Hand-over note after the visit to a shopping-centre operator

Their visitor-services workshop looks after the information desks in some sixty centres. They want a humanoid reception robot with a touchscreen. It stands at an entrance, talks, shows a menu, turns its lit face to visitors and gestures with two arms; the hands needn't grip. The workshop will assemble and repair it with hand tools, 40 a year. They aim at 6,500 euros per robot for parts and outside work, tools included.

- Size: 1.6 m tall, middle of the screen 0.95 to 1.2 m up. The foot may take 420 mm of width and 550 mm of depth, cord aside. At most 35 kg, for two people to carry.
- Supply: 230 V, 200 W, one cord. Indoors, IP20, electrical safety to IEC 62368-1.
- Screen: they have 11.6-inch tablets, 266 x 174 x 9 mm, 12 V, sockets in the lower edge and power button in the upper. The screen unit must hang on VESA 75 with M4.
- Movement: head at least 50° to each side and 15° up and down. A straight arm rises forward by 90° within a second; the elbow bends by 80°. Short gestures, ten hours a day.
- Rough handling: 75 N on a hand, 75 N on the screen's side edge at half height, and 150 N straight down on the screen's top must break nothing. A slap on a hand must not harm the drives.
- Standing: a steady 75 N on a hand, or on the screen at half height, must not tip it. Some sites allow holes in the floor, most don't.
- Fingers: at most 65 N on a finger caught in the crook of an arm.
- Stop: a button within reach of staff behind the robot ends all movement while the screen stays on. Nothing moves again until staff confirm.

---

### Tipping decides the foot

The screen leans back 21° with its middle 1,057 mm up, so 75 N square to its glass is 70 N backward and 27 N down. About the rear feet, 222 mm behind the column, that makes 70 × 1.057 − 27 × 0.32 = 65.4 N m. Weight must answer it, low and forward. The base plate is 10 mm steel, about 11 kg. Four ballast plates of 256 × 82 × 10 mm lie on its front half, 356 mm ahead of the rear feet, and add 6.5 kg × 9.81 × 0.356 = 22.7 N m. Without them the push wins, and two would leave a margin of only 2.4 N m.

Sideways is harder. A hand 1 m up gives 75 N m. Even a robot at the brief's limits, 35 kg with feet 190 mm from the middle, holds only 35 × 9.81 × 0.19 = 65 N m. No free-standing foot within the limits passes, so I keep it slim and make the two side feet hollow. An M6 floor anchor goes through each where the floor may be drilled. The missing 25 N m over their spacing of 328 mm pulls on an anchor with about 76 N.

### One tube carries, the skins only cover

Load-bearing body shells would save a part, but every repair in the foot would then take the robot apart. Instead one aluminium tube, 40 × 3 mm, runs from a welded steel socket to the chest. With arm raised and elbow bent a hand gets 1.56 m high, which gives 75 × 1.345 = 101 N m at the lead opening near the foot. With a net section modulus of about 1,840 mm³ that is 55 MPa. Even tripled at the opening's edge, it stays under the 240 MPa at which 6061-T6 yields.

Laser-cut formers on the tube hold the skirts. Two bent steel cheeks, bolted through it on sleeves, carry the VESA 75 plate. The sleeves are 39.6 mm long, so the cheeks grip the 40 mm tube while the bolts can't crush it. At the top, a milled cap and two aluminium yoke plates hold the drives of neck and shoulders.

### Neck and shoulders share a drive

A straight, level arm is the worst pose. With an estimated 0.7 kg at 130 mm and 0.35 kg at 320 mm it needs (0.7 × 0.13 + 0.35 × 0.32) × 9.81 = 2.0 N m, or about 1.85 because the shoulder axis rises by 22°. Speeding up to 135°/s in 0.2 s adds some 0.6 N m.

A 12 V bus servo gives 1.57 N m continuously and 4.9 at stall. Mounted straight on the joint it would be loaded harder, and it blocks the way for the leads. I set it beside a hollow shaft and gear it 24 to 32. At its current limit that gives 3.1/4.2 × 4.9 × 32/24 × 0.95 = 4.6 N m. I rate the joint at 1.7 N m continuous, so an arm may pass through the level pose but not rest there. Larger brushless drives would hold it, but six of them would take much of the price aim.

A sideways knock on a straight arm, 75 N × 0.424 m = 32 N m, goes into two 6804 bearings whose middles are 28 mm apart: 1.1 kN each, about half their static rating. The pinion has its own bearing on each side, so the servo sees torque alone.

Head pan uses the same module. It turns about an upright axis, so it works only against inertia and friction, far below its 1.1 N m. Tilt holds about 0.8 kg at 60 mm, 0.5 N m, against 1.2 rated, and its servo drives directly.

### A slap must slip

Current limits don't protect gears from outside blows, so pan, shoulders and elbows have friction clutches. In a shoulder the brass gear runs between two greased linings under a disc spring: 1,370 N × 2 × 0.12 × 14.2 mm = 4.7 N m. A magnetic sensor beside the shaft still knows the true angle after a slip. An elbow's dry clutch slips at 580 N × 2 × 0.25 × 10 mm = 2.9 N m, or 13 N on the hand. It has no second sensor and finds its zero anew on the straight arm's stop.

### The elbow, thin and kind to fingers

The geared module is 44 mm square without its servo, too bulky for a slim elbow. The forearm needs only 0.35 kg × 9.81 × 0.12 m = 0.4 N m, so the servo sits on the joint itself, limited to 1.6 N m. At the edge of the forearm's socket, 31 mm from the axis, that is 52 N on a finger. A silicone collar and a flared socket wall soften it.

The hand's sideways knock is hardest on the bracket's leg, 26 × 5 mm. At the servo's upper screw holes about 70 mm³ are left: 75 × 255 / 70 = 270 MPa. That calls for 7075-T6, which yields at about 500 MPa. The holes' edges may see nearly twice the 270, so their notch has to be worked out before release, and the leg made thicker if it fails. The 20 × 2 mm arm tube sees 75 × 362 / 328 mm³ = 83 MPa at its cross hole. In the forearm two nylon spars beside the lamp board carry about 12 MPa, a quarter of printed PA12's strength.

### Skins for forty robots

There are 22 different nylon pieces. At even 5,000 euros a mould they would cost 110,000 euros, or 2,750 per robot in the first year. Printing in PA12 powder needs no tools and lets bosses, ribs and lugs grow into the shells. Long prints shrink unequally, so the arm halves meet on spigots in one round hole and three slots. Light guides of translucent resin are glued in, because nylon lets too little light through.

The skirts are large, plain and have few details, which suits thermoformed ABS on simple tools. Each is split into front and back halves with 3° of draft. The grade is V0, since mains parts stand inside.

### Mains below, small circuits above

Inlet and 200 W supply stay in the foot; nothing above 12 V goes up the column. Four feeds have 5 A fuses, 60 W each, so no circuit in the nylon chest can take 100 W for long. Two relays in series cut all servo feeds, each held by its own contact of the stop button. The tablet's feed bypasses them. The relays stay open until staff confirm on the screen.

Leads run through column, hollow shafts and arm tubes. At the elbow the lamps' lead lies in a U of 11 mm radius that rolls round the servo, tied at both ends.

### Bench first, then upward

Drive modules, arms and the main groups of head and screen are built on the bench. The base comes first, then column, skirts, yoke with its modules, neck, arms, head and screen; the chest closes last. Its back carries speakers and stop button on looped leads, so it comes off with nothing unplugged. The geared drives want fresh grease once a year.

### Check against the brief

- Height, screen height: met, 1.6 m and 1,057 mm.
- Foot: met, 366 × 474 mm including the front tongue.
- Mass: to be weighed. Volumes and densities give about 31.8 kg. The brakes come on top, and may take 3.2 kg at most.
- Supply: 230 V and one cord, met. 200 W isn't shown yet and needs a cap: with every drive at its limit the 12 V side alone would take that much, and the mains draw is higher by the supply's loss. So the controller is to hold drives and brakes to 9 A together, which slows combined gestures. With 4.3 A for the logic that makes (4.3 + 9) × 12 = 160 W, or 188 W from the mains if the supply is 85% efficient, which is to be measured; below 80% the cap must come down. IP20 and IEC 62368-1: to be tested.
- Tablet and VESA 75: met, with a pocket of 267.2 × 175.2 mm for the tablet's 266 × 174, and four M4 threads on a 75 mm square.
- Angles: met, head ±60° and ±20°, shoulder 100° forward, elbow 90°.
- Arm up in a second: 90/135 + 0.2 = 0.87 s, to be tested. So are ten hours of gestures a day.
- 75 N on a hand: the stresses above leave room, except perhaps at the bracket's screw holes; to be tested, above all at the forearm's inserts and where a fully bent forearm is pushed onto the elbow's collar.
- Screen loads: to be tested. I expect the side edge to give 5 to 6 mm.
- Slap on a hand: clutches in place, to be tested. Head tilt has none, so a hard blow to the head reaches its gears.
- Steady push on the screen: 31.8 × 9.81 × 0.254 = 79.2 against 65.4 N m when square to the glass; to be tested. A level push makes 75 × 1.057 = 79.3 N m, and sideways on the edge only about 50 stand against it: missed when free-standing, so the side feet must be anchored or glued for this as well.
- Steady push on a hand: missed when free-standing. With the hand 1 m up the robot holds about 50 N sideways, 48 forward and 79 backward, and less on a raised hand. The anchors are the remedy; where drilling is barred, steel pads glued to the floor must hold the side feet, with up to (75 × 1.56 − 31.8 × 9.81 × 0.185) / 0.277 = 214 N each, when a raised hand is pushed slantwise over a side and a rear foot.
- Finger: 52 N by calculation, to be tested.
- Stop: missed in part. The button is in reach, 1,228 mm up on the back, and trips at 22 N. But a steady 48 / 1.228 = 39 N on it tips a free-standing robot forward, one more reason to hold the side feet. The drives lose power until staff confirm and the screen stays on, but there are no holding brakes, so a raised arm still sinks, at an estimated 90° a second. Shoulders and head tilt need spring-applied brakes; their size, current and price have to be worked out. The slim elbow has no room for one: a friction ring of 0.6 N m must hold the forearm's 0.4, and leaves the servo 1.6 − 0.6 = 1.0 N m to lift it. The ring's place and what presses it have to be worked out too.
- Hand tools: met by buying some groups ready made. Shells and joints are screwed, but small bearings, the drives' hollow shafts, pins and clinch nuts need a bench press. Those groups are bought ready pressed, spares included.
- Price: not costed; before release, quotes for parts, outside work and tools must be added up against the 6,500 euros. Printed shells, simple skirt tools, one servo type and a shared drive module serve it.

### Next steps

The model that follows lacks the brakes, the friction rings and the floor pads.

1. Work out brakes and friction rings and draw them in, then test tipping and stop; release waits for both.
2. Ask the sites that bar drilling whether they allow glue, and try the pads on each kind of floor; release there waits for this too.
3. Program the current cap and measure the supply's efficiency, work out the notch at the bracket's screw holes, add up the quotes and order the pressed groups; release waits for these as well.

design.py (build123d, millimetres) builds the pieces and their assembly, and ends with product, the parts list, where each made piece names the folder of its shop programs. Its other words: bodies: what moves as one, the first standing still; joins: how the copies of a body hold; joints: a tree, each at 0 in the pose drawn; couples: gears, screws, belts and cables; cables: drawn only; order: each copy with the way it comes from, and how far; show: about six seconds of the product at work; yearly: how many are made in a year; spec: the ratings, loads, sizes and flows of such a product; drives: what moves each axis; tools: tool points with their payload. Part 1 of 5:

FILE: design.py
"""Humanoid reception robot with a touchscreen: a mains-fed kiosk, 1600 high, that turns its head and gestures."""

import contextlib
import functools
import math

from build123d import *


X, Y, Z = Vector(1, 0, 0), Vector(0, 1, 0), Vector(0, 0, 1)
SIDES = (1, -1)  # the robot's left (+x) and right; also back (+y) and front
NAME = {1: "left", -1: "right"}


def sin(a):
    return math.sin(math.radians(a))


def cos(a):
    return math.cos(math.radians(a))


def tan(a):
    return math.tan(math.radians(a))


# ---------------------------------------------------------------- sizes
PITCH_OF = {2.5: 0.45, 3: 0.5, 4: 0.7, 5: 0.8, 6: 1.0, 8: 1.25, 12: 1.75}  # ISO metric coarse
CLEAR = {2.5: 2.9, 3: 3.4, 4: 4.5, 5: 5.5, 6: 6.6, 8: 9.0}
CSK_D = {3: 6.72, 4: 8.96}  # heads of ISO 10642
LEAD_IN = 0.4
INSERT_HOLE, INSERT_DEPTH = {3: 4, 4: 5}, 8  # for heat-set inserts
PILOT_HOLE, PASS_HOLE, HEAD_HOLE = {2.2: 1.7, 2.9: 2.3}, {2.2: 2.5, 2.9: 3.2}, {2.9: 5.9, 3: 6.4}  # for screws in nylon
BOSS_D = {2.2: 6, 2.9: 8.5, 3: 10, 4: 13}
SHRINK_SLOT = 0.8  # a slot between two long prints is so much longer than wide

PAN = 8
SHOULDER_POSE = {1: 10, -1: 18}
SWIVEL_POSE = {1: 6.5, -1: -7}
ELBOW_POSE = {1: 56, -1: 57}
SWIVEL_RANGE = 15

# Base
PLATE_Z, PLATE_T = 8, 10
PLATE_TOP = PLATE_Z + PLATE_T
PLATE_SIDE, PLATE_CORNER = [(165, -202), (177, 0), (174, 62), (153, 148), (114, 205), (61, 234)], 24  # its corners on one side follow the inside of the skirt
TONGUE_TIP, TONGUE_R = 230, 140
FEET = [(s * x, y) for x, y in ((155, -187), (58, 222)) for s in SIDES]  # as far out as the skirt lets them stand
ANCHOR_FEET, ANCHOR_STUD = [(s * 164, 54) for s in SIDES], 12  # the side feet are hollow: an M6 floor anchor through each clamps it to the floor
BALLAST, BALLAST_Y, BALLAST_COUNT, BALLAST_BOLTS = (256, 82), -134, 4, 200  # cut from the base plate's sheet
FLANGE_W, FLANGE_T, FLANGE_BOLTS, FLANGE_R, FLANGE_DRAIN = 130, 6, 100, 12, 24
SOCKET_Z = PLATE_TOP + FLANGE_T
SOCKET_D, SOCKET_WALL, SOCKET_H = 48.3, 3.6, 150
SOCKET_BOLTS = (90, 132)  # above the flange
CORE_D, CORE_H, CORE_THREAD = 32, 145, 16  # the bar in the column's foot
CORE_SCREW, CORE_SCREW_SUNK, CORE_SCREW_THREAD = 111, 0.3, 8  # the M3 that holds it there while the column goes in
GUSSET_W, GUSSET_H, GUSSET_T, GUSSET_CLIP = 34, 70, 5, 8
TRAY_T, TRAY_HALF, TRAY_FRONT, TRAY_BACK = 1.5, 104, 68, 132
TRAY_WING, TRAY_WAIST, POWER_AT = (-138, -68, -46), (82, 162), (-103, 10)  # the wing's sides and front; the power board on it
PANEL_Y, PANEL_HALF, PANEL_H = 229, 44, 46  # too near the skirt for a finger to pass
TRAY_SCREWS, EARTH_AT, BOND_AT = [*((s * 32, 200) for s in SIDES), POWER_AT], (72, 146), (125, 45)
SUPPLY, SUPPLY_Y, SUPPLY_HOLES = (194, 55, 26), 98, (182, 40)
INLET_CUT, INLET_SCREWS, INLET_Z, CLINCH_HOLE = (47, 27.5), 60, 25, {3: 4.2, 4: 5.4}  # IEC 60320 C14 with fuse and switch
CLEAT_T, CLEAT_W, CLEAT_FOOT, CLEAT_H, CLEAT_SCREW, CLEAT_BOLT, CLEAT_GAP = 3, 14, 28, 17.5, 12.5, 20, 0.25
PLUG_AT = (40, 345, 18)  # pulled from the wall, it lies on the floor
CLEAT_ANGLES = {-1: (9, 36, 75, 105, 144, 171), 1: (9, 42, 138, 171)}  # round the front and the back skirt

# Column, formers and skirts
COLUMN_D, COLUMN_WALL, COLUMN_TOP = 40, 3, 1234
COLUMN_WINDOW, COLUMN_WINDOW_Z = 18, 215
COLUMN_SLIP = COLUMN_D + 0.6  # the bore of what slides down the column
BOLT_SLEEVE, BOLT_SLEEVE_HOLE = (8, 5.3), 8.2  # they keep the cross bolts from crushing the column
CHEEK_SLEEVE = COLUMN_D - 0.4  # shorter than the thinnest tube is wide, so that the screen's cheeks always squeeze the column
SKIRT_WALL, SKIRT_DRAFT, SKIRT_SEAM, SHIELD_BLEND = 3, 3, 0.5, 6
HEM_Z, KNEE_Z, KNEE_GAP, WAIST_Z = 9, 452, 2, 1115
FORMER_T, FORMER_HUB, FORMER_GAP, FORMER_THREAD = 8, 60, 0.1, 9
KNEE_FORMERS, KNEE_ANGLES = (KNEE_Z - 13, KNEE_Z + 13), (45, 135)
HIP_FORMER, HIP_ANGLES = 855, (14, 166)
FORMERS = [*(("Knee former", z) for z in KNEE_FORMERS), ("Hip former", HIP_FORMER)]
DIMPLE, CONE_SCREW = (2.5, 4.5), (5, 12)  # a countersunk hole in the column for each former's cone-point screw sets its height and clocks it
TONGUE_NOTCH = (166, PLATE_TOP + 1)
INLET_WINDOW = (74, 62)
VENT_D, VENTS = 5, [(12 * k, z) for k in range(-3, 4) for z in (228, 240, 252)]
SLEEVE_D, SLEEVE_LIP, SLEEVE_TOP = 64, 70, 1172
SLEEVE_SCREW, SLEEVE_SEAT = 1136, 27

# Screen unit: x across, y up the screen, z toward the visitor, from the middle of the glass
SCREEN_AT, SCREEN_LEAN = (0, -98, 1057), 21
SCREEN_HALF, SCREEN_FOOT, SCREEN_SIDES = 142, -109, (-99, 91)
SCREEN_TOP = [(120, 102), (80, 108.5), (42, 108), (22, 102), (0, 98.5)]
SCREEN_LIP = (26, 17, -118)  # half widths at its root and edge; its edge
SCREEN_WINDOW, TABLET = (251, 157), (266, 174, 9)
BEZEL_FRONT, SCREEN_SEAM, SCREEN_DEPTH, SCREEN_WALL = 2, -9, -24, 2.5
SCREEN_SCREWS = [(s * 116, y) for s in SIDES for y in (93.5, -93.5)]
CAMERA_AT, CAMERA, LENS, MIC_Y, MIC = (-73, 95), (30, 10, 2), (7, 4), -106, (9.7, 5)
LIP_SLOT, LIP_SLOTS = (6, 1.5), [(s * 9, -114.5) for s in SIDES]
KEY_AT, KEY, KEY_CUT, KEY_WALL = (-51, 110, -4), (19, 7.5, 0.8), (15, 5), 3.5  # the power key on the top edge: its place, surround, hole and the wall there
KEY_PROUD, KEY_STEM, KEY_BARB, TABLET_BUTTON = 2.3, (6, 3), 0.8, (10, 3, 0.5)  # its stem reaches the tablet's own button
PLUG_PINS = {"DC plug": (3.5, 3.5, 9), "USB plug": (8.25, 2.4, 6.5), "Jack plug": (3.5, 3.5, 14)}  # DC 3.5 x 1.35, USB-C and 3.5 mm jack: width, thickness, length
PLUG_HEAD, PLUG_LEAD = (12, 11, 8), 7  # the angled heads; their leads leave backward, this far from the tablet's edge
TABLET_SOCKETS = {"camera": ("USB plug", -66), "usb": ("USB plug", -46), "microphone": ("Jack plug", -26), "power": ("DC plug", 26), "audio": ("Jack plug", 46)}  # in its lower edge
CLIP, CLIP_SCREWS = (9, 16, 2.5), [(s * 100, y) for s in SIDES for y in (92.5, -92.5)]  # four clips keep the tablet in the bezel
PLAY, TABLET_PLAY, RIM, VESA_SEAT, SCREEN_SEAT = 0.2, 0.6, 2, 6, 11  # pockets, their walls and screw seats
VESA_RIB, VESA_HEAD_HOLE = (16, 5.5), 8.5  # two ribs carry a push on the screen's edge to the plate, and are low enough for the leads to cross; the room for an M4's head
VESA, VESA_PLATE, VESA_T = 75, 95, 4  # VESA MIS-D 75, M4
CHEEK_T, CHEEK_H, CHEEK_BOLTS, CHEEK_SCREWS = 2.5, 50, (1034, 1064), (7.5, 17.5)
SCREEN_WAY = (16, 20)  # the leads' sleeve on the screen's back, and the hole that it lines
BRACKET_WINDOW = (50, 1018, 1076)
PAD, PAD_X, SQUEEZE = (20, 140, 5), 105, 0.68  # foam is pressed to this share of its thickness

# Chest and yoke
SHOULDER_AT, SHOULDER_RISE = (144, 1310), 22
CHEST_WALL = 2.5
NECK_ROWS = [(1300, 96, 56, 1.6), (1322, 96, 52, 1.6), (1336, 88, 46.5, 1.6), (1345, 70, 42.5, 1.65), (1351, 55, 39.5, 1.75), (1357, 43, 36.5, 1.9), (1365, 35.5, 34, 2),
             (1374, 32, 32, 2)]  # z, half width, half depth, fullness
SPINE_BOSS = (58, 1181)
ARCH_CENTRE, ARCH_BEVEL = 917, ((-80, 325), (-26, 268))  # the bevelled lower edge: y and radius at its two ends
SCOOP, SCOOP_R, SCOOP_FACING = ((131, -56, 1284), (158, -39, 1245)), 24, 28  # the hollow under each shoulder: the ends of its floor, and how far it faces outward
CHEST_SCREWS = [(s * 120, 1294) for s in SIDES]
CHEST_TIES = [(s * x, z) for x, z in ((112, 1194), (97, 1343)) for s in SIDES]
CHEST_SEAT, TIE_SEAT = 9, 6  # nylon under the screws' heads
STOP_Z, STOP_Y, STOP_HOLE, STOP_PAD = 1228, 66, 22.3, (38, 4)  # 22 mm panel hole of IEC 60947-5-1
SPEAKER_AT, SPEAKER_Y, SPEAKER_W, SPEAKER_HOLES, GASKET_T = (88, 1243), 47, 40, 33, 1
SPEAKER_PORT, SPEAKER_SLOT, SPEAKER_SLOTS = 34, 2.4, ((-11, 9), (-5.5, 13), (0, 14.5), (5.5, 13), (11, 9))  # height and half length
CAP, CAP_Z, CAP_BOLT, CAP_SCREWS = (68, 44, 34), 1208, 1219, (27, 1233)
CAP_BORE, CAP_WAY, CAP_THREAD, CAP_SET_SCREWS = COLUMN_D + 0.3, 32, 11, (1214, 1228)
YOKE_T, POST_H, POST_HOLE, STANDOFF_H, STANDOFF_HOLE = 3, 20, 7.1, 8, 4.2
BOARD, BOARD_HOLES, BOARD_Z, BOARD_T = (104, 62), (94, 52), 1292, 1.6
YOKE_WINDOW, LEAD_Z, SOCKET_ROW = (80, 1246, 1300), 1249, -18  # the leads come out under the boards and turn up into a row of sockets
HUB_SOCKETS = {"right elbow": (-34, SOCKET_ROW), "link": (-25, SOCKET_ROW), "feed": (-11, SOCKET_ROW), "relays": (2.5, SOCKET_ROW), "tablet": (10, SOCKET_ROW), "head tilt": (17.5, SOCKET_ROW),
               "stop": (26, SOCKET_ROW), "left elbow": (34, SOCKET_ROW), "left shoulder": (45, -11), "head pan": (45, 9), "right shoulder": (-45, -11)}  # x as the robot's; up from the board's middle
CONTROLLER_SOCKETS = {"right forearm": (-34, SOCKET_ROW), "link": (-25, SOCKET_ROW), "usb": (-6, -29), "audio": (11, SOCKET_ROW), "eyes": (21, SOCKET_ROW),
                      "left forearm": (34, SOCKET_ROW), "left speaker": (46, -9), "right speaker": (-46, -9),
                      "right shoulder": (-36, 24.5), "head pan": (-24, 24.5), "left shoulder": (36, 24.5)}  # the last three, for the angle sensors, open upward
POWER_SOCKETS = {"supply": (32, -10), "feed": (-10, -20), "relays": (-32, -20)}  # in the power board's own x and y

# Drive module of pan and shoulders (z outward along the shaft, from the block's inner face)
BLOCK_W, BLOCK_H = 44, 39
BEARING, BEARING_SPAN = (20, 32, 7), 30  # 6804
PLATE_PILOT = (BEARING[1] - 0.03, 2)  # the servo plate's spigot in the block's bore; the inner bearing stands on it
BEARING_SEAT = BEARING[0] + 0.01  # k5
END_PLAY = 0.3  # on each side of the outer bearing's outer ring
BORE_DEPTH = BEARING_SPAN + BEARING[2] + END_PLAY
BLOCK_SCREWS, BLOCK_SIDE, BLOCK_THREAD = 17, (17, 22), 8.5
STOP_PIN, STOP_ARC, STOP_NOTCH, PIN, PIN_DEPTH = 17, 134, (25, 8), (5, 16), 10  # the stops lie about 5 to 15 degrees beyond the ranges
PIN_SEAT = PIN[0] - 0.02  # with the pin's m6, about 0.03 tight
SHAFT_BORE, SHAFT_END, SHAFT_THREAD, SHAFT_FLATS, FLATS_TO = 12, -32, -19.5, 18, -3
KEYWAY = (4, 8.3, -18)  # for the tab washer's tongue: width, radius of its floor, and its end
SHAFT_FLANGE, FLANGE_FACE, SHAFT_BOLTS, PILOT = (54, 6), 46, 12, (16, 7)
MODULE, TEETH, PINION_TEETH, GEAR_W, GEAR_Z, BACKLASH = 1.25, 32, 24, 7.5, -8.5, 0.1
CENTRES, GEAR_D, PINION_D, GEAR_BORE = MODULE * (TEETH + PINION_TEETH) / 2, MODULE * (TEETH + 2), MODULE * (PINION_TEETH + 2), BEARING[0] + 0.1
STUB_BEARING, STUB_FLANGE, STUB_LENGTH = (10, 15, 4), (16.5, 0.8), 5.5  # the pinion's hollow stub runs in an F6700 in the bridge
STUB_SEAT = STUB_BEARING[1] - 0.01  # a light press fit, N7
BRIDGE_LEG, BRIDGE_HALF, BRIDGE_NOSE, BRIDGE_GAP, BRIDGE_T = (19, 26.5), 21, (10, 7), 14, 3  # from the pinion's axis, and from the servo plate
BRIDGE_SCREWS, BRIDGE_PINS = ([(sum(BRIDGE_LEG) / 2, s * y) for s in SIDES] for y in (17, 9))
BRIDGE_PIN, BRIDGE_PIN_DEPTH = (3, 8), 5
MAGNET, SENSOR_Z = (27, BEARING[0] + 0.1, 5), (PLATE_PILOT[1] + BEARING[2] + BEARING_SPAN) / 2  # midway between the bearings
SENSOR_HOLE, SENSOR_T, SENSOR_SCREWS, SENSOR_THREAD = 8, 3, [(-4, s * 12) for s in SIDES], 6
SERVO_PLATE_T, CLUTCH_D, DISC_T, LINING_D, LINING_T = 3.5, 41, 2, 35, 1.5
SPRINGS = {"Disc spring": ("B", 40, 20.4, 1.5, 2.65, 2.28), "Pan disc spring": ("C", 40, 20.4, 1, 2.3, 1.35),  # DIN 2093: series, outside, bore, thickness, height free and fitted
           "Elbow disc spring": ("C", 25, 12.2, 0.7, 1.6, 1)}  # they press with 1370 N in a shoulder, 1010 N in the pan and 580 N in an elbow
SHAFT_NUT, NUT_SLOT, TAB_WASHER = (32, 26, 6), (4, 2), (36, 26, 1)  # KM 4, M20 x 1, and its tab washer MB 4
PAN_Z, SHOULDER_IN = 1310, -51

# Bus servo: z out of the horn, from the case's face; x along the case
SERVO, SERVO_NOSE = (45, 25, 35), 10
SERVO_HOLES = [(x, s * 9) for x in (16, 31) for s in SIDES]
SPLINE, SPLINE_TEETH, SPLINE_PLAY, SPLINE_Z = (5.9, 5.4), 25, 0.04, (0.5, 4)  # the servo's 25T output: over tips and roots; from its shoulder to its end
OUTPUT_D, OUTPUT_THREAD = 8, 8  # under the spline; the M3 in its middle
HORN_D, HORN_H, HORN_PCD, HORN_WAY = 20, 5, 14, 7.5
HORN_FIT, HORN_FLOOR = HORN_D - 0.01, SPLINE_Z[1] + 0.2  # g6, to slide in its bearing; the central screw bears on this floor, clear of the spline's end
HORN_BEARING, HORN_FLANGE = (HORN_D, 27, 4), (28.5, 0.8)  # an F6704 round each horn keeps side loads off the servo's output
HORN_SEAT = HORN_BEARING[1] - 0.01  # a light press fit, N7
PINION_SHOULDER = (22, 4.6)  # diameter and height: it stands just clear of the F6704's inner ring, and keeps the bearing from walking out
THIN_BALL = 1.2  # in the F6704 and F6700
HORN_PLATE_R, HORN_PLATE_END = 16.5, 35  # the plate that carries it at elbow and tilt
SERVO_RATED, SERVO_STALL, SERVO_AMPS = 1.57, 4.9, 4.2  # N m, N m and A at 12 V, as in the STS3250 class
CURRENT_LIMIT = {"head pan": 2.3, "head tilt": 1.1, "shoulder": 3.1, "elbow": 1.4}  # A, as set in each servo

# Arms: x outward along the shoulder's axis, z up the arm, from the middle of the seam
DISC_D, SHOULDER_DISC_T = 96, 5
DISC_WINDOWS = (15, 70, 10)  # diameter, circle, count
ARM_OUT, ARM_LENGTH, ARM_END, ARM_WALL = 35, 200, 162, 2
TUBE_D, TUBE_WALL, TUBE_TOP, TUBE_END, TUBE_PIN_HOLE = 20, 2, 22, 148, 4.2
HUB_HALF, HUB_FOOT, HUB_BRIDGE, HUB_END, HUB_PIN = 17, 9.5, 6.5, 44, 39.5
CLAMP_BORE, CLAMP_WALL, CLAMP_EAR, CLAMP_SCREW, CLAMP_STEP, CLAMP_SLIT = TUBE_D + 0.1, 6, 19.5, 14.5, (6, -8), 1.5
ARM_RIBS, RIB_T, ARM_SEAT, SPIGOT = (62, 106), 2.5, 4, (5.4, 1.2)
ARM_SCREWS = [(28, 30), (49, -62), (18, -106), (49, -106)]
ARM_DATUM, ARM_HOLE = ARM_SCREWS[1], (3.6, 6.2)  # the spigot that locates the halves on each other; the rear one's holes for a screw and its head

# Elbow and tilt: y along the axis toward the horn, z along the servo
CLEVIS_IN, CLEVIS_T, CLEVIS_R, CLEVIS_WEB, CLEVIS_HOLES = 23, 3, 13, 33, (6, 8)
IDLER = (5, 13, 4)  # F695
IDLER_SEAT = IDLER[1] - 0.01  # a light press fit, N7
HINGE_STOP, STOP_SLOT, STOP_WAY, LEG_END = 17.5, 8, 7.5, 20  # the head of an M4 in the clevis runs in a notch of the servo's leg
ELBOW_NOTCH, TILT_NOTCH = (-3, 100), (-20, 20)  # the head meets the notch's end 4.5 degrees past the straight arm, and 1.5 past either end of the tilt
BUSH_HOLE, BUSH_BORE, HUB_BUSH = 10, 7.8, 7  # the nylon bushes that the leads run through; the length of the shoulder hub's
LEG_IN, LEG_OUT, LEG_HALF = -17, -22, 13
CLAMP_Z = (52, 76)
KNUCKLE_R, KNUCKLE_FLAT, COLLAR_Z, COLLAR_D, COLLAR_SEAT = 29, 22.3, (14, 37.5), 59, 53
COLLAR_BORE = COLLAR_SEAT - 1.2  # stretched onto its seat

# The elbow's clutch, on the servo's z; the clevis's cheek lies between its two linings
ELBOW_LINING, ELBOW_FLANGE, ELBOW_DISC_T = (26, 12.4, 1), (4.6, 6), 1.5
CLUTCH_BORE, CLUTCH_FLATS, CLUTCH_CORNER, CLUTCH_PLAY = 12, 10, 2.5, 0.08  # the pin's bore in the clevis, and its pocket in the horn
CLUTCH_HEAD, CLUTCH_SCREW = (16, 1.5), (6, 4)  # the pin's head, and the counterbore in it
BOND_LINE = 0.1  # the epoxy under each lining
CLUTCH_CHEEK = ELBOW_FLANGE[1] + ELBOW_LINING[2] + BOND_LINE
CLUTCH_DISC = CLUTCH_CHEEK + CLEVIS_T + BOND_LINE + ELBOW_LINING[2]
CLUTCH_TOP = CLUTCH_DISC + ELBOW_DISC_T + SPRINGS["Elbow disc spring"][5]
SERVO_FACE = CLEVIS_IN - HORN_H
ELBOW_CHEEK, ROOT_SCREWS = SERVO_FACE + CLUTCH_CHEEK, (8, 15.5)  # that cheek's inner face, in y; the four M4 that hold the forearm to the web

# The lamps' lead crosses the elbow in a U that rolls round the servo, inside the knuckle. It is tied at both ends, so its length there never changes
LAMP_LEAD, LOOP_R, LOOP_Y, LOOP_TURN, LEAD_EXIT = 2.2, 18, (-12, 10), -22, 6  # the U's two legs, and the angle at which it starts to turn; y of the way out
LUG, LUG_BAR, LUG_WINDOW, TIE = (7.5, 3, 7.4), 3, (1.6, 3.4), (2.5, 1)  # the lugs that the ties pass through; a tie's width and thickness
KNUCKLE_TIE, FOREARM_TIE = (-22, 30), 58  # angle about the arm and height; x

# Forearm: x toward the hand, z up
FRAME_T, FOREARM_WALL, FOREARM_START, SOCKET_R = 5, 2, 10, 31
SOCKET_FLARE = (20, 30)  # from this height the socket's wall opens at this angle, so that a broad face meets a finger in the crook
PALM, PALM_DEPTH = (226, 36, 33), 5  # the dish in the hand: its middle, half length and half width
FOREARM_SCREWS = [(x, s * y) for x, y in ((56, 28), (125, 24), (233, 22)) for s in SIDES]
ROOT_BLOCK, ROOT_INSERT_DEPTH = (11, 21, 14), 9.5  # length, half width and half height
SPAR_Y, SPAR = (15.5, 19), [(50, 17), (90, 14.5), (135, 11), (165, 9), (198, 6), (205, 2.5), (233, 2.5)]  # two spars beside the board carry the hand's load to it: x and half height
HAND_SCREW, HAND_SEAT, HAND_RECESS, RIM_PROUD = (211, -23), 12, 7.5, 0.6
LADDER, LADDER_BAR = [(96.5 + 8.5 * k, 0) for k in range(14)], (5.4, 11)
CLUSTER, CLUSTER_DOT = [(215.5, 0), (224, 0), (232.5, 0), *((x, s * 10) for x in (218, 226.5) for s in SIDES)], (6, 8)
STRIP, STRIP_Z, STRIP_SCREWS = (62, 245, 30), 3, [(84, 0), (240, 0)]
STRIP_SOCKET, EYE_SOCKET, STRIP_RIBS, GUIDE_GAP, GUIDE_PLAY = 70, 0, (130, 185), 2.4, 0.2  # the play, on each side, is filled with clear glue
GUIDE_WEB, GUIDE_PADS = (92, 236.5, 9), [(x, s * 7.5) for x in (109, 194) for s in SIDES]  # the web's ends and half width, and where it is glued on

# Neck and head: the head's origin is on the tilt axis
TILT_Z, HEAD_WALL, HEAD_SEAM, JAW_Z, JAW_SLOPE = 1475, 2.2, -14, 4, 45
NECK_D, NECK_HOLE, POST_D, POST_FLANGE, POST_THREAD = (47, 43), 50, 26, (42, 6), 8.5
THROAT, THROAT_CREASE = 35, (2, 0.6)  # two creases run up the neck, this far round from the front: their cutter's diameter and their depth
NECK_Z = PAN_Z + FLANGE_FACE
NECK_H = TILT_Z - CLEVIS_WEB - CLEVIS_T - NECK_Z
EAR_X, EAR_Z, EAR_D = 76, 43, 47
EAR_RIM, NECK_OPENING = (4.8, -4, -6), ((-80, 56, 112, 24), (-15, 56, 66, 14))  # z, width, length, corner
NAPE_R, NAPE_HALF, NAPE_TOP, NAPE_WALL, NAPE_GAP = 57, 27, 26, 2, 1.5  # the guard behind the neck, round the tilt axis
EYE_X, EYE_Z, EYE_DOT, EYE_DOT_R = 26, 47, 7.5, 2
EYE_DOTS = [(s * (EYE_X + x), z) for s in SIDES for x, z in ((-13.5, 6), (-4.6, 17.5), (4.6, 17.5), (13.5, 6), (13.5, -6), (-4.6, -17.5), (-13.5, -6))]
EYE_Y, EYE_BOARD, EYE_SCREWS, GUIDE_T, BAFFLE_T = -73, (100, 48), [(-45.5, 0), (45.5, 0)], 1.5, 3
EYE_CELL, EYE_WINDOW, EYE_CORNER = (8, 7), (22, 15), 12
FRAME_Y, HEAD_FRAME_T, FACE_SCREWS = -44, 3, [(s * x, z) for x, z in ((40, 13), (32, 81)) for s in SIDES]
SKULL_SCREWS = [(s * x, z) for x, z in ((58, 14), (42, 90)) for s in SIDES]
JAW_SCREWS = [(s * x, t) for x, t in ((45, 38), (19, 77)) for s in SIDES]  # across, and down the jaw line
JAW_SEAT = 4


# ---------------------------------------------------------------- the skin, as rows of sections
# Fullness: 2 is an ellipse, 9 nearly a rectangle. The skirts' rows run on past their trim lines, as their forming tools do.
FOOT_ROWS = [  # z, half width, front, back, fullness in front, behind; the shield's half width and front
    (-45, 183, 210, 244, 12, 2.75, 80, 150), (-10, 183, 210, 244, 12, 2.75, 80, 150), (12, 183, 210, 244, 12, 2.75, 86, 158), (34, 183, 209, 244, 12, 2.75, 100, 174),
    (60, 178, 196, 238, 11, 2.7, 114, 187), (88, 171, 170, 214, 9, 2.55, 127, 190), (120, 162, 138, 177, 7, 2.4, 138, 184), (160, 150, 105, 138, 5, 2.3, 142, 170),
    (205, 135, 82, 109, 3.4, 2.2, 133, 150), (260, 115, 69, 88, 2.5, 2.15, 113, 123), (310, 96, 64, 78, 2.2, 2.1, 95, 101), (360, 80, 62, 73, 2, 2, 80, 83),
    (400, 73.5, 62, 71, 2, 2, 73.5, 73), (428, 71.5, 62, 70.5, 2, 2, 71.5, 70.5), (455, 71.5, 62, 70.5, 2, 2, 71.5, 70.5), (490, 71.5, 62, 70.5, 2, 2, 71.5, 70.5)]
HIP_ROWS = [  # z, half width, half depth, fullness
    (415, 71.5, 70.5, 2), (450, 71.5, 70.5, 2), (478, 71.5, 70.5, 2), (540, 76, 71, 2), (615, 86.5, 73, 2.1), (700, 98.5, 76, 2.2), (775, 108.5, 79, 2.3),
    (860, 114.5, 80, 2.3), (910, 111.5, 77, 2.3), (970, 94, 66, 2.2), (1030, 66, 51, 2.1), (1080, 44, 39, 2), (1115, 37, 36.5, 2), (1150, 36, 35.5, 2)]
CHEST_ROWS = [  # from the middle out: top x, z; bottom x, z; half depth; fullness above, below; widest line, from the top
    (0, 1354, 0, 1196, 66, 2.1, 4.5, 0.56), (25, 1353, 29, 1194.5, 66, 2.1, 4.5, 0.56), (47, 1350.5, 57, 1189.5, 65, 2.15, 4.5, 0.54),
    (65, 1349, 85, 1181.5, 63.5, 2.2, 4.4, 0.5), (82, 1352, 112, 1172.5, 61.5, 2.2, 4, 0.44), (93, 1356.5, 130, 1176, 60, 2.2, 3.4, 0.4),
    (103, 1360, 149, 1200, 57.5, 2.2, 3, 0.4), (111.5, 1359.5, 161.5, 1225, 54.5, 2.1, 2.7, 0.41), (118.8, 1353.7, 160, 1251.7, 49, 2, 2.1, 0.46)]
ARM_ROWS = [  # inner edge out, down; outer edge out, down; half depth (from the middle of the shoulder seam)
    (0, 48.5, 0, -48.5, 48.5), (7, 48.5, 20, -47.5, 46), (12, 49.5, 39, -42, 43), (15, 51.5, 55, -26, 39), (17, 54.5, 63, -3, 35), (18.3, 59, 62.5, 25, 31),
    (18, 67, 57.5, 53, 27), (14, 87, 54.5, 82, 24.5), (8, 113, 56.5, 111, 25.5), (5, 139, 61.5, 137, 28), (5.5, 166, 65, 164, 29.7)]
FOREARM_ROWS = [  # x from the elbow, half width, above and below the frame, fullness
    (4, 33.5, 23, 25, 2.2), (25, 39.5, 28, 29, 2.3), (50, 42, 29.5, 28, 2.3), (90, 39.5, 26, 24, 2.3), (135, 32, 19.5, 17.5, 2.3), (165, 27, 16, 14.5, 2.3),
    (180, 31.5, 16, 14, 2.4), (195, 38.5, 16.5, 14, 2.5), (218, 42, 16, 14.5, 2.6), (243, 32, 14, 14.5, 2.7), (260, 22, 11.5, 13, 2.7), (267, 14, 8, 9.5, 2.4), (270, 6, 4, 4.5, 2)]
HEAD_ROWS = [  # z, front, back, half width, y of the widest line, fullness
    (1402, -70, -58, 7, -64, 2), (1405, -78, -49, 17, -63, 2), (1412, -84, -36, 25.5, -60, 2), (1424, -88, -8, 34.5, -53, 2), (1438, -91, 24, 45, -43, 2),
    (1455, -93.5, 50, 58.5, -31, 2), (1475, -96, 67, 73.5, -19, 2.05), (1495, -98, 76, 80.5, -14, 2.15), (1522, -98, 79, 81.5, -13, 2.2), (1550, -90, 72, 76, -12, 2.15),
    (1572, -74, 55, 61, -10, 2.05), (1588, -52, 33, 41, -10, 2), (1596.5, -30, 10, 20, -10, 2), (1599, -15, -5, 5, -10, 2)]


# ---------------------------------------------------------------- helpers

def spot(at, way, x_dir=None):
    """A place whose z points along way."""
    return Plane(at, x_dir=x_dir, z_dir=way).location


def rod(at, way, d, length):
    return Solid.make_cylinder(d / 2, length, Plane(at, z_dir=way))


def block(x0, x1, y0, y1, z0, z1):
    return Solid.make_box(abs(x1 - x0), abs(y1 - y0), abs(z1 - z0), Plane((min(x0, x1), min(y0, y1), min(z0, z1))))


def turned(*points):
    """A solid of revolution about z from its half section, in (diameter, z)."""
    with BuildPart() as part:
        with BuildSketch(Plane.XZ):
            with BuildLine():
                Polyline([(d / 2, z) for d, z in points], close=True)
            make_face()
        revolve(axis=Axis.Z)
    return part.solid()


def square(half_x, half_y=None):
    return [(sx * half_x, sy * (half_y or half_x)) for sx in SIDES for sy in SIDES]


def circle_of(d, count, start=45):
    return [(d / 2 * cos(start + 360 * k / count), d / 2 * sin(start + 360 * k / count)) for k in range(count)]


def core_hole(m):
    return round(m - PITCH_OF[m], 1)


def core_depth(m, depth):
    return depth + 3 * PITCH_OF[m]


@functools.cache
def tapped(m, depth):
    """A blind thread down from z = 0, with its core hole and the drill's point."""
    core, floor = core_hole(m), core_depth(m, depth)
    return turned((0, 0), (m, 0), (m, -depth), (core, -depth), (core, -floor), (0, -floor - core / 2 / tan(59)))


def countersunk(m, depth):
    """A hole for an ISO 10642 screw, down from z = 0."""
    return turned((0, 6), (CSK_D[m], 6), (CSK_D[m], 0), (CLEAR[m], (CLEAR[m] - CSK_D[m]) / 2), (CLEAR[m], -depth), (0, -depth))


def counterbored(d, head, seat_z, start=-1):
    """A screw's hole up through a boss: d as far as the head's seat, and wide enough for the head from there out."""
    return turned((0, start), (d, start), (d, seat_z), (head, seat_z), (head, 100), (0, 100))


def seat(d, depth, through=0):
    """A bore down from z = 0 with a lead-in, and a smaller one on through."""
    return turned((0, 0), (d + 2 * LEAD_IN, 0), (d, -LEAD_IN), (d, -depth), *([(through, -depth), (through, -80), (0, -80)] if through else [(0, -depth)]))


def reamed(d, depth):
    """A blind seat for a pressed pin, down from z = 0, with the rest of its drilled hole."""
    core = round(d - 0.2, 1)
    return turned((0, 0), (d, 0), (d, -depth), (core, -depth), (core, -depth - 1), (0, -depth - 1 - core / 2 / tan(59)))


def shrink_slots(places, datum, wide):
    """Slots that point at the datum, so that two prints which have shrunk unequally still meet there."""
    with BuildSketch() as slots:
        for x, y in places:
            with Locations((x, y)):
                SlotOverall(wide + SHRINK_SLOT, wide, rotation=math.degrees(math.atan2(y - datum[1], x - datum[0])))
    return slots.sketch


def cut(*tools):
    """Takes the tools off the piece that is being built."""
    add(list(tools), mode=Mode.SUBTRACT, clean=False)


def even(rows, count, spans):
    """So many rows at even steps, on smooth curves through the given ones; the first columns, spans of them, measure the steps."""
    steps = [math.dist(a[:spans], b[:spans]) for a, b in zip(rows, rows[1:])]
    rates = [[(v - u) / h for u, v in zip(a, b)] for a, b, h in zip(rows, rows[1:], steps)]
    slopes = [rates[0], *([(p * k + q * h) / (h + k) for p, q in zip(a, b)] for a, b, h, k in zip(rates, rates[1:], steps, steps[1:])), rates[-1]]
    out = []
    for i in range(count):
        s, k = i * sum(steps) / (count - 1), 0
        while k < len(steps) - 1 and s > steps[k]:
            s, k = s - steps[k], k + 1
        t, h = s / steps[k], steps[k]
        out.append([(1 + 2 * t) * (1 - t) ** 2 * a + t * (1 - t) ** 2 * h * p + t * t * (3 - 2 * t) * b + t * t * (t - 1) * h * q
                    for a, b, p, q in zip(rows[k], rows[k + 1], slopes[k], slopes[k + 1])])
    return out


def row_at(rows, place, spans):
    """The section whose first column is place."""
    fine = even(rows, 400, spans)
    a, b = next((a, b) for a, b in zip(fine, fine[1:]) if a[0] <= place <= b[0])
    return [u + (v - u) * (place - a[0]) / (b[0] - a[0]) for u, v in zip(a, b)]


def reach(a, wide, deep, n):
    """Radius of a superellipse at the angle a."""
    return (abs(cos(a) / wide) ** n + abs(sin(a) / deep) ** n) ** (-1 / n)


def arch(p, q, bulge, n_p, n_q, mid=0.5, count=12):
    """Points of half a section, from p over the bulge to q."""
    p, q = Vector(p), Vector(q)
    centre, points = p + (q - p) * mid, []
    for k in range(count + 1):
        a = 180 * k / count
        r = reach(a, 1, 1, n_p if a < 90 else n_q)
        points.append(centre + ((p if a < 90 else q) - centre) * (r * abs(cos(a))) + bulge * (r * sin(a)))
    return points


def inset(arches, side, wall, ends):
    """The arches one wall further in; the first and last stay flat, and move in by ends."""
    moved = []
    for i, row in enumerate(arches):
        before, after = arches[max(i - 1, 0)], arches[min(i + 1, len(arches) - 1)]
        centre, new = (row[0] + row[-1]) / 2, []
        for k, p in enumerate(row):
            along = row[k + 1] - row[k - 1] if 0 < k < len(row) - 1 else side
            normal = along.cross(after[k] - before[k]).normalized()
            new.append(p + normal * math.copysign(wall, normal.dot(centre - p)))
        if i in (0, len(arches) - 1):
            way = (row[-1] - row[0]).cross(side).normalized()
            way *= math.copysign(1, way.dot((after if i == 0 else before)[len(row) // 2] - centre))
            new = [p + way * (ends[i > 0] - way.dot(p - centre)) for p in new]
        moved.append(new)
    return moved


def section_edge(points, side, draft=0.0):
    lean = (points[-1] - points[0]).normalized() * tan(draft)
    ways = [(lean + side) * (points[1] - points[0]).length, (lean - side) * (points[-1] - points[-2]).length]
    return Edge.make_spline(points, ways, parameters=list(range(len(points))), scale=False)


def half_body(arches, side, wall=0.0, ends=(-1, -1), draft=0.0):
    """A smooth solid through the arches, flat on its parting plane. With a wall: the room inside, which reaches 0.3 past that plane."""
    if wall:
        arches = [[row[0] - side * 0.3, *row[1:-1], row[-1] - side * 0.3] for row in inset(arches, side, wall, ends)]
    return Solid.make_loft([Wire([section_edge(row, side, draft), Edge.make_line(row[-1], row[0])]) for row in arches])


def whole_body(arches, side, wall=0.0):
    """The same with both halves, and shut at both ends."""
    rows = inset(arches, side, wall, (wall, wall)) if wall else arches
    return Solid.make_loft([Wire([section_edge(row, side), section_edge([p - side * (2 * p.dot(side)) for p in row[::-1]], -side)]) for row in rows])


def skirt_point(r, a, wide, side, z):
    """A point of a skirt's section, leaning in from the parting by the draft."""
    return Vector(r * cos(a) * (1 - tan(SKIRT_DRAFT) * r * sin(a) / wide), side * r * sin(a), z)


def foot_point(row, side, a):
    """A squared section; in front the shield stands out of it, with a soft crease."""
    z, wide, front, back, n_front, n_back, shield, nose = row
    if side > 0:
        return skirt_point(reach(a, wide, back, n_back), a, wide, side, z)
    r, s = reach(a, wide, front, n_front), reach(a, shield, nose, 2)
    return skirt_point((r + s + math.hypot(r - s, SHIELD_BLEND * sin(a) * min(1, max(n_front - 2, 0)))) / 2, a, wide, side, z)


def hip_point(row, side, a):
    z, wide, deep, n = row
    return skirt_point(reach(a, wide, deep, n), a, wide, side, z)


def foot_arches(side):
    count = 60 if side < 0 else 20
    return [[foot_point(row, side, 180 * k / count) for k in range(count + 1)] for row in even(FOOT_ROWS, 56 if side < 0 else 36, 3)]


def hip_arches(side):
    return [[hip_point(row, side, 180 * k / 16) for k in range(17)] for row in even(HIP_ROWS, 30, 2)]


def skirt_spot(z, side, a):
    """A point on the outside of the skirts, and the level direction that is square to them there."""
    point, row = (foot_point, row_at(FOOT_ROWS, z, 3)) if z < KNEE_Z else (hip_point, row_at(HIP_ROWS, z, 2))
    along = point(row, side, a + 0.2) - point(row, side, a - 0.2)
    return point(row, side, a), along.cross(Z).normalized() * side


def chest_arches(side):
    rows = [(-r[0], r[1], -r[2], *r[3:]) for r in CHEST_ROWS[:0:-1]] + CHEST_ROWS
    return [arch((a, 0, b), (c, 0, d), Y * side * deep, n, m, mid, 18) for a, b, c, d, deep, n, m, mid in even(rows, 41, 4)]


def neck_arches(side):
    return [arch((wide, 0, z), (-wide, 0, z), Y * side * deep, n, n) for z, wide, deep, n in even(NECK_ROWS, 22, 2)]


def arm_arches(side):
    return [arch((a, 0, -b), (c, 0, -d), Y * side * deep, 2, 2) for a, b, c, d, deep in even(ARM_ROWS, 22, 4)]


def dished(p):
    """A point of the forearm's top, sunk where it lies in the palm."""
    out = math.hypot((p.X - PALM[0]) / PALM[1], p.Y / PALM[2])
    return p - Z * PALM_DEPTH * max(0, 1 - out ** 3) ** 2 * (p.Z > FRAME_T)


def forearm_arches(side):
    arches = [arch((x, wide, side * FRAME_T / 2), (x, -wide, side * FRAME_T / 2), Z * (above if side > 0 else -below), n, n, count=18)
              for x, wide, above, below, n in even(FOREARM_ROWS, 56, 2)]
    return [[dished(p) for p in row] for row in arches]


def head_arches():
    return [arch((0, back, z - TILT_Z), (0, front, z - TILT_Z), X * wide, n, n, (back - mid) / (back - front), 14)
            for z, front, back, wide, mid, n in even(HEAD_ROWS, 28, 4)]


# ---------------------------------------------------------------- where things are
SCREEN = Pos(*SCREEN_AT) * Rot(90 - SCREEN_LEAN, 0, 0)
SOCKETS = {s: Pos(s * SHOULDER_AT[0], 0, SHOULDER_AT[1]) * Rot(0, 0, 90 - 90 * s) * Rot(0, -SHOULDER_RISE, 0) for s in SIDES}
MODULES = {0: Pos(0, 0, PAN_Z), **{s: SOCKETS[s] * Pos(SHOULDER_IN, 0, 0) * Rot(0, 90, 0) for s in SIDES}}
ARMS = {s: SOCKETS[s] * Rot(-s * SHOULDER_POSE[s], 0, 0) for s in SIDES}
ELBOWS = {s: ARMS[s] * Pos(ARM_OUT, 0, -ARM_LENGTH) * Rot(0, 0, s * (SWIVEL_POSE[s] - 90)) for s in SIDES}
FOREARMS = {s: ELBOWS[s] * Rot(0, 90 - ELBOW_POSE[s], 0) for s in SIDES}
HEAD = Pos(0, 0, TILT_Z) * Rot(0, 0, PAN)
TILT = HEAD * Rot(0, 0, -90)
HINGE_SERVO = spot((0, SERVO_FACE, 0), Y, Z)
JAW_LINE = Plane((0, HEAD_SEAM, JAW_Z), x_dir=X, z_dir=(0, -sin(JAW_SLOPE), cos(JAW_SLOPE)))
EYES = Plane((0, EYE_Y, EYE_Z), x_dir=X, z_dir=-Y)
CHEEK_FACE, YOKE_FACE = SCREEN_DEPTH - VESA_T, CAP[1] / 2 + YOKE_T
SOCKET = Pos(COLUMN_D / 2 - SOCKET_D / 2 + SOCKET_WALL, 0, 0)  # its bore lies against the column on the side of the bolts
CORE = Pos(COLUMN_D / 2 - COLUMN_WALL - CORE_D / 2, 0, SOCKET_Z)
FLANGE_SCREWS = [(SOCKET.position.X + x, y) for x, y in square(FLANGE_BOLTS / 2)]


def cleat_place(side, a):
    """The cleat's x points out at the skirt; its origin is on the base plate, under its upright's outer face."""
    at, out = skirt_spot(PLATE_TOP + CLEAT_SCREW, side, a)
    lean = (at - skirt_spot(PLATE_TOP + CLEAT_H, side, a)[0]).dot(out)
    return spot(at - out * (SKIRT_WALL + lean + CLEAT_GAP) - Z * CLEAT_SCREW, Z, out)


def skirt_screws(side, upper):
    """Where the screws of one skirt half are, and the way that their heads face."""
    rings = [(KNEE_FORMERS[1], KNEE_ANGLES), (HIP_FORMER, HIP_ANGLES)] if upper else [(KNEE_FORMERS[0], KNEE_ANGLES), (PLATE_TOP + CLEAT_SCREW, CLEAT_ANGLES[side])]
    return [(at - out * 0.15, out) for z, angles in rings for at, out in (skirt_spot(z, side, a) for a in angles)]


def former_screws(z, angles):
    """Mouths of a former's threads, in its own coordinates, and their directions."""
    return [(at - out * (SKIRT_WALL + FORMER_GAP) + Z * (FORMER_T / 2 - z), out) for side in SIDES for at, out in (skirt_spot(z, side, a) for a in angles)]


CLEATS = [cleat_place(side, a) for side in SIDES for a in CLEAT_ANGLES[side]]
SUPPLY_SCREWS = [(x, SUPPLY_Y + y) for x, y in square(SUPPLY_HOLES[0] / 2, SUPPLY_HOLES[1] / 2)]
BALLAST_SCREWS = [(s * BALLAST_BOLTS / 2, BALLAST_Y) for s in SIDES]
BOARD_SCREWS = square(BOARD_HOLES[0] / 2, BOARD_HOLES[1] / 2)
POWER = Pos(*POWER_AT, PLATE_TOP + STANDOFF_H) * Rot(0, 0, 90)
POWER_STANDOFFS = [tuple((POWER * Pos(x, y)).position)[:2] for x, y in BOARD_SCREWS]
SENSOR = spot((-BLOCK_W / 2, 0, SENSOR_Z), -X, Z)  # on a bearing block
KNUCKLE_LUG = Rot(0, 0, KNUCKLE_TIE[0]) * spot((LOOP_R, 0, KNUCKLE_TIE[1]), Z, -X)  # z along the lead, and the lug toward -x
FOREARM_LUG = spot((FOREARM_TIE, LEAD_EXIT, STRIP_Z + BOARD_T + 2), X, Z)
TABLET_PLUGS = {name: spot((x, -TABLET[1] / 2, -TABLET[2] / 2), -Y, X) for name, (_, x) in TABLET_SOCKETS.items()}  # z out of the socket, y toward the visitor
PLATE_THREADS = {ANCHOR_STUD: ANCHOR_FEET, 8: FEET + FLANGE_SCREWS + BALLAST_SCREWS, 4: SUPPLY_SCREWS + TRAY_SCREWS + [BOND_AT] + [tuple((c * Pos(-CLEAT_BOLT, 0, 0)).position)[:2] for c in CLEATS]}
COLUMN_HOLES = [*((z, X) for z in CHEEK_BOLTS), (CAP_BOLT, Y)]  # right through, for the bolts' sleeves: z, across
COLUMN_WAYS = [(COLUMN_WINDOW_Z, Y), (sum(CHEEK_BOLTS) / 2, -Y)]
WALL_HOLES = [*((z, way, COLUMN_WINDOW) for z, way in COLUMN_WAYS), *((SOCKET_Z + z, X, CLEAR[8]) for z in SOCKET_BOLTS)]  # through one wall: z, side, diameter
YOKE_SCREWS = [((m * Pos(s * BLOCK_SIDE[0], 0, BLOCK_SIDE[1])).position) for m in MODULES.values() for s in SIDES]
YOKE_STANDOFFS = [(x, BOARD_Z + z) for x, z in BOARD_SCREWS]


# ---------------------------------------------------------------- base and column

def make_base_plate():
    """The ballast that everything stands on; its round tongue shows under the skirt."""
    with BuildPart() as plate:
        with BuildSketch() as outline:
            Polygon(*PLATE_SIDE, *((-x, y) for x, y in PLATE_SIDE[::-1]), align=None)
            fillet(outline.vertices(), PLATE_CORNER)
            with Locations((0, TONGUE_R - TONGUE_TIP)):
                Circle(TONGUE_R)
        extrude(amount=PLATE_T)
        for m, places in PLATE_THREADS.items():
            with Locations(*places):
                Hole(m / 2)
    return plate.part


def make_ballast_plate():
    """Four lie on the front of the base plate, where they hold most against a push on the screen."""
    with BuildPart() as plate:
        with BuildSketch():
            RectangleRounded(*BALLAST, 8)
            with GridLocations(BALLAST_BOLTS, 1, 2, 1):
                Circle(CLEAR[8] / 2, mode=Mode.SUBTRACT)
        extrude(amount=PLATE_T)
    return plate.part


def make_socket_flange():
    with BuildPart() as flange:
        with BuildSketch():
            RectangleRounded(FLANGE_W, FLANGE_W, FLANGE_R)
        extrude(amount=FLANGE_T)
        Hole(FLANGE_DRAIN / 2)
        with GridLocations(FLANGE_BOLTS, FLANGE_BOLTS, 2, 2):
            Hole(CLEAR[8] / 2)
    return flange.part


def make_socket_tube():
    with BuildPart() as tube:
        with BuildSketch():
            Circle(SOCKET_D / 2)
            Circle(SOCKET_D / 2 - SOCKET_WALL, mode=Mode.SUBTRACT)
        extrude(amount=SOCKET_H)
        with Locations(*(spot(Z * z + X * SOCKET_D / 2, X) for z in SOCKET_BOLTS)):
            Hole(CLEAR[8] / 2, SOCKET_D / 2)
    return tube.part

def make_column_core():
    """Two bolts draw it, and with it the column's wall, against the socket."""
    with BuildPart() as core:
        with BuildSketch():
            Circle(CORE_D / 2)
        extrude(amount=CORE_H)
        with Locations(*(spot(Z * z + X * CORE_D / 2, X) for z in SOCKET_BOLTS)):
            cut(tapped(8, CORE_THREAD))
        with Locations(spot(Z * CORE_SCREW + X * CORE_D / 2, X)):
            cut(tapped(3, CORE_SCREW_THREAD))
    return core.part


def make_gusset():
    """Its inner corner is clipped to pass the bead round the tube."""
    with BuildPart() as gusset:
        with BuildSketch():
            Polygon((GUSSET_CLIP, 0), (GUSSET_W, 0), (GUSSET_W, GUSSET_CLIP), (GUSSET_CLIP, GUSSET_H), (0, GUSSET_H), (0, GUSSET_CLIP), align=None)
        extrude(amount=GUSSET_T)
    return gusset.part


def tray_floor():
    """The flat part of the tray, up to the bend of its rear panel."""
    bend, (outer, inner, front), (waist, y) = PANEL_Y - 2 * TRAY_T, TRAY_WING, TRAY_WAIST
    with BuildSketch() as floor:
        Polygon((outer, front), (inner, front), (inner, TRAY_FRONT), (TRAY_HALF, TRAY_FRONT), (TRAY_HALF, TRAY_BACK), (waist, y), (PANEL_HALF, y), (PANEL_HALF, bend),
                (-PANEL_HALF, bend), (-PANEL_HALF, y), (-waist, y), (-TRAY_HALF, TRAY_BACK), (outer, TRAY_FRONT), align=None)
        fillet(floor.vertices().filter_by(lambda v: v.Y < bend - 1), 3)
        with Locations(*SUPPLY_SCREWS, *TRAY_SCREWS):
            Circle(CLEAR[4] / 2, mode=Mode.SUBTRACT)
        with Locations(*POWER_STANDOFFS):
            Circle(STANDOFF_HOLE / 2, mode=Mode.SUBTRACT)
        with Locations(EARTH_AT):
            Circle(2, mode=Mode.SUBTRACT)
    return floor.sketch


def bent_corner(r, t, length):
    """A quarter bend of inner radius r about the x axis, on the side of +y and -z."""
    with BuildPart() as corner:
        with BuildSketch(Plane.YZ):
            Circle(r + t)
            Circle(r, mode=Mode.SUBTRACT)
            Rectangle(r + t, r + t, align=(Align.MIN, Align.MAX), mode=Mode.INTERSECT)
        extrude(amount=length / 2, both=True)
    return corner.part


def make_tray():
    """Carries the supply, the power board, the earth stud and, in its rear panel, the mains inlet."""
    with BuildPart() as tray:
        extrude(tray_floor(), amount=TRAY_T, dir=Z)
        with Locations((0, PANEL_Y - 2 * TRAY_T, 2 * TRAY_T)):
            add(bent_corner(TRAY_T, TRAY_T, 2 * PANEL_HALF))
        with BuildSketch(Plane.XZ.offset(-PANEL_Y)) as panel:
            with Locations((0, 2 * TRAY_T)):
                Rectangle(2 * PANEL_HALF, PANEL_H - 2 * TRAY_T, align=(Align.CENTER, Align.MIN))
            fillet(panel.vertices().group_by(Axis.Y)[-1], 4)
            with Locations((0, INLET_Z)):
                RectangleRounded(*INLET_CUT, 1.5, mode=Mode.SUBTRACT)
                with GridLocations(INLET_SCREWS, 1, 2, 1):
                    Circle(CLINCH_HOLE[3] / 2, mode=Mode.SUBTRACT)
        extrude(amount=TRAY_T)
    return tray.part


def make_cleat():
    """Holds the hem of the lower skirt to the base plate."""
    t = CLEAT_T
    with BuildPart() as cleat:
        with BuildSketch(Plane.XZ) as side:
            Polygon((0, 0), (0, CLEAT_H), (-t, CLEAT_H), (-t, t), (-CLEAT_FOOT, t), (-CLEAT_FOOT, 0), align=None)
            fillet(side.vertices().sort_by_distance((-t, t, 0))[0], t)
            fillet(side.vertices().sort_by_distance((0, 0, 0))[0], 2 * t)
        extrude(amount=CLEAT_W / 2, both=True)
        with Locations((-CLEAT_BOLT, 0, 0)):
            Hole(CLEAR[4] / 2)
        with Locations(spot(Z * CLEAT_SCREW, X)):
            Hole(3 / 2)
    return cleat.part


def make_column():
    with BuildPart() as column:
        with BuildSketch():
            Circle(COLUMN_D / 2)
            Circle(COLUMN_D / 2 - COLUMN_WALL, mode=Mode.SUBTRACT)
        extrude(amount=COLUMN_TOP - SOCKET_Z)
        with Locations(*(spot(Z * (z - SOCKET_Z), way) for z, way in COLUMN_HOLES)):
            Hole(BOLT_SLEEVE_HOLE / 2)
        for z, way, d in (*WALL_HOLES, (SLEEVE_SCREW, Y, 3)):  # the last is M3
            with Locations(spot(Z * (z - SOCKET_Z) + way * COLUMN_D / 2, way)):
                Hole(d / 2, COLUMN_D / 2)
        with Locations(*(spot(Z * (z - SOCKET_Z) + Y * COLUMN_D / 2, Y) for _, z in FORMERS)):
            CounterSinkHole(DIMPLE[0] / 2, DIMPLE[1] / 2, COLUMN_D / 2, 90)
        cut(spot((COLUMN_D / 2, 0, CORE_SCREW), X) * turned((0, 0), (CSK_D[3] + 2 * CORE_SCREW_SUNK, 0), (CLEAR[3], (CLEAR[3] - CSK_D[3]) / 2 - CORE_SCREW_SUNK), (CLEAR[3], -8), (0, -8)))
    return column.part


def former_blank(z, pads, root):
    """A hub with arms whose ends follow the inside of the skirts; each pad is a run of (side, angle) in threes, one arc each."""
    def inside(side, a):
        at, out = skirt_spot(z, side, a)
        return tuple(at - out * (SKIRT_WALL + FORMER_GAP))[:2]

    with BuildPart() as part:
        with BuildSketch() as outline:
            Circle(FORMER_HUB / 2)
            for pad in pads:
                rim = [Vector(inside(*p)) for p in pad]
                across = (rim[-1] - rim[0]).normalized() * root
                with BuildLine():
                    for k in range(0, len(rim), 3):
                        ThreePointArc(*rim[k:k + 3])
                        if k:
                            Line(rim[k - 1], rim[k])
                    Polyline(rim[-1], across, -across, rim[0])
                make_face()
                if len(pad) > 3:
                    with Locations((rim[0] + rim[-1]) * 0.31):
                        Circle(20, mode=Mode.SUBTRACT)
            with Locations((0, (COLUMN_SLIP - COLUMN_D) / 2)):  # the set screw draws the far side of the bore against the column
                Circle(COLUMN_SLIP / 2, mode=Mode.SUBTRACT)
        extrude(amount=FORMER_T)
    return part.part


def former(blank, z, angles):
    with BuildPart() as part:
        add(blank)
        with Locations(*(spot(at + out * 0.05, out) for at, out in former_screws(z, angles))):
            cut(tapped(3, FORMER_THREAD))
        with Locations(spot((0, FORMER_HUB / 2, FORMER_T / 2), Y)):
            Hole(5 / 2, FORMER_HUB / 2)  # M5 set screw
    return part.part


def knee_former_blank():
    return former_blank(KNEE_FORMERS[1], [[(side, a + d) for d in (-12, 0, 12)] for side in SIDES for a in KNEE_ANGLES], 8)


def make_knee_former():
    return former(knee_former_blank(), KNEE_FORMERS[1], KNEE_ANGLES)


def hip_former_blank():
    """Its two broad pads bridge the seams of the upper skirt."""
    pads = [[(side, a + side * way * d) for side in SIDES for d in (11, 0, -11)] for a, way in zip(HIP_ANGLES, SIDES)]
    return former_blank(HIP_FORMER, pads, 20)


def make_hip_former():
    return former(hip_former_blank(), HIP_FORMER, HIP_ANGLES)


# ---------------------------------------------------------------- skirts: formed halves, drawn where they stand

def skirt(arches, side, z0, z1, windows):
    with BuildPart() as shell:
        add(half_body(arches, Y * side, draft=SKIRT_DRAFT))
        cut(half_body(arches, Y * side, SKIRT_WALL, draft=SKIRT_DRAFT))
        add(block(-300, 300, side * SKIRT_SEAM / 2, side * 300, z0, z1), mode=Mode.INTERSECT, clean=False)
        cut(*windows, *(spot(at, out, Z) * countersunk(3, 8) for at, out in skirt_screws(side, z0 > KNEE_Z)))
    return shell.part


def skirt_window(side, wide, z0, z1):
    """A routed opening through one half."""
    plane = Plane((0, 0, (z0 + z1) / 2), x_dir=X, z_dir=Y * side)
    face = Face.make_rect(wide, z1 - z0, plane)
    return Solid.extrude(face.fillet_2d(4, face.vertices()), Y * side * 300)


def make_lower_skirt_front():
    return skirt(foot_arches(-1), -1, HEM_Z, KNEE_Z - KNEE_GAP / 2, [skirt_window(-1, TONGUE_NOTCH[0], -10, TONGUE_NOTCH[1])])


def make_lower_skirt_back():
    vents = [rod((x, 0, z), Y, VENT_D, 200) for x, z in VENTS]
    return skirt(foot_arches(1), 1, HEM_Z, KNEE_Z - KNEE_GAP / 2, [skirt_window(1, INLET_WINDOW[0], -10, INLET_WINDOW[1]), *vents])


def make_upper_skirt_front():
    return skirt(hip_arches(-1), -1, KNEE_Z + KNEE_GAP / 2, WAIST_Z, [skirt_window(-1, *BRACKET_WINDOW)])


def make_upper_skirt_back():
    return skirt(hip_arches(1), 1, KNEE_Z + KNEE_GAP / 2, WAIST_Z, [])


def make_spine_sleeve():
    """Caps the upper skirt and centres its top on the column."""
    top, bore = SLEEVE_TOP - WAIST_Z, COLUMN_SLIP
    with BuildPart() as sleeve:
        add(turned((bore + 1, top - 2), (bore, top - 2.5), (bore, -12), (bore + 5, -12), (bore + 5, top - 6), (SLEEVE_D - 5, top - 6), (SLEEVE_D - 5, -10), (SLEEVE_D, -10),
                   (SLEEVE_D + 1.5, -8), (SLEEVE_D + 1.5, 0.3), (SLEEVE_LIP + 4, 0.3), (SLEEVE_LIP + 4, 2.5), (SLEEVE_D, 7), (SLEEVE_D, top - 14), (SLEEVE_LIP, top - 11),
                   (SLEEVE_LIP, top - 1), (SLEEVE_LIP - 2, top), (SLEEVE_D - 4, top), (SLEEVE_D - 8, top - 2)))
        z = SLEEVE_SCREW - WAIST_Z
        add(rod((0, bore / 2 + 1, z), Y, BOSS_D[3], 9.5))
        cut(spot((0, 0, z), Y) * counterbored(CLEAR[3], HEAD_HOLE[3], SLEEVE_SEAT))
    return sleeve.part


# ---------------------------------------------------------------- screen unit

def cheek_side():
    """The flat side of a screen cheek in (y, z) of the robot, from the bend of its flange back past the column's axis."""
    low, high = ((SCREEN * Pos(0, s * CHEEK_H / 2, CHEEK_FACE - 2 * CHEEK_T)).position for s in (-1, 1))
    with BuildSketch() as side:
        Polygon((low.Y, low.Z), (low.Y + 8 * cos(SCREEN_LEAN), low.Z - 8 * sin(SCREEN_LEAN)), (-20, CHEEK_BOLTS[0] - 9), (12, CHEEK_BOLTS[0] - 9), (12, CHEEK_BOLTS[1] + 9), (-20, CHEEK_BOLTS[1] + 9),
                (high.Y + 8 * cos(SCREEN_LEAN), high.Z - 8 * sin(SCREEN_LEAN)), (high.Y, high.Z), align=None)
        fillet(side.vertices().group_by(Axis.X)[-1], 6)
        with Locations(*((0, z) for z in CHEEK_BOLTS)):
            Circle(CLEAR[5] / 2, mode=Mode.SUBTRACT)
    return side.sketch


def cheek(side):
    # One of two angles that are bolted through the column and carry the screen plate
    t, inner = CHEEK_T, COLUMN_D / 2
    with BuildPart() as part:
        extrude(Plane.YZ.offset(inner) * cheek_side(), amount=t, dir=X)
        with Locations(SCREEN):
            add(Pos(inner - t, 0, CHEEK_FACE - 2 * t) * Rot(0, 0, -90) * Rot(90, 0, 0) * bent_corner(t, t, CHEEK_H))
            add(block(0.5, inner - t, -CHEEK_H / 2, CHEEK_H / 2, CHEEK_FACE - t, CHEEK_FACE))
            cut(rod((0, 0, CHEEK_FACE), -Z, SCREEN_WAY[1], t), *(rod((CHEEK_SCREWS[0], s * CHEEK_SCREWS[1], CHEEK_FACE), -Z, CLINCH_HOLE[4], t) for s in SIDES))
        if side < 0:
            mirror(about=Plane.YZ, mode=Mode.REPLACE)
    return part.part
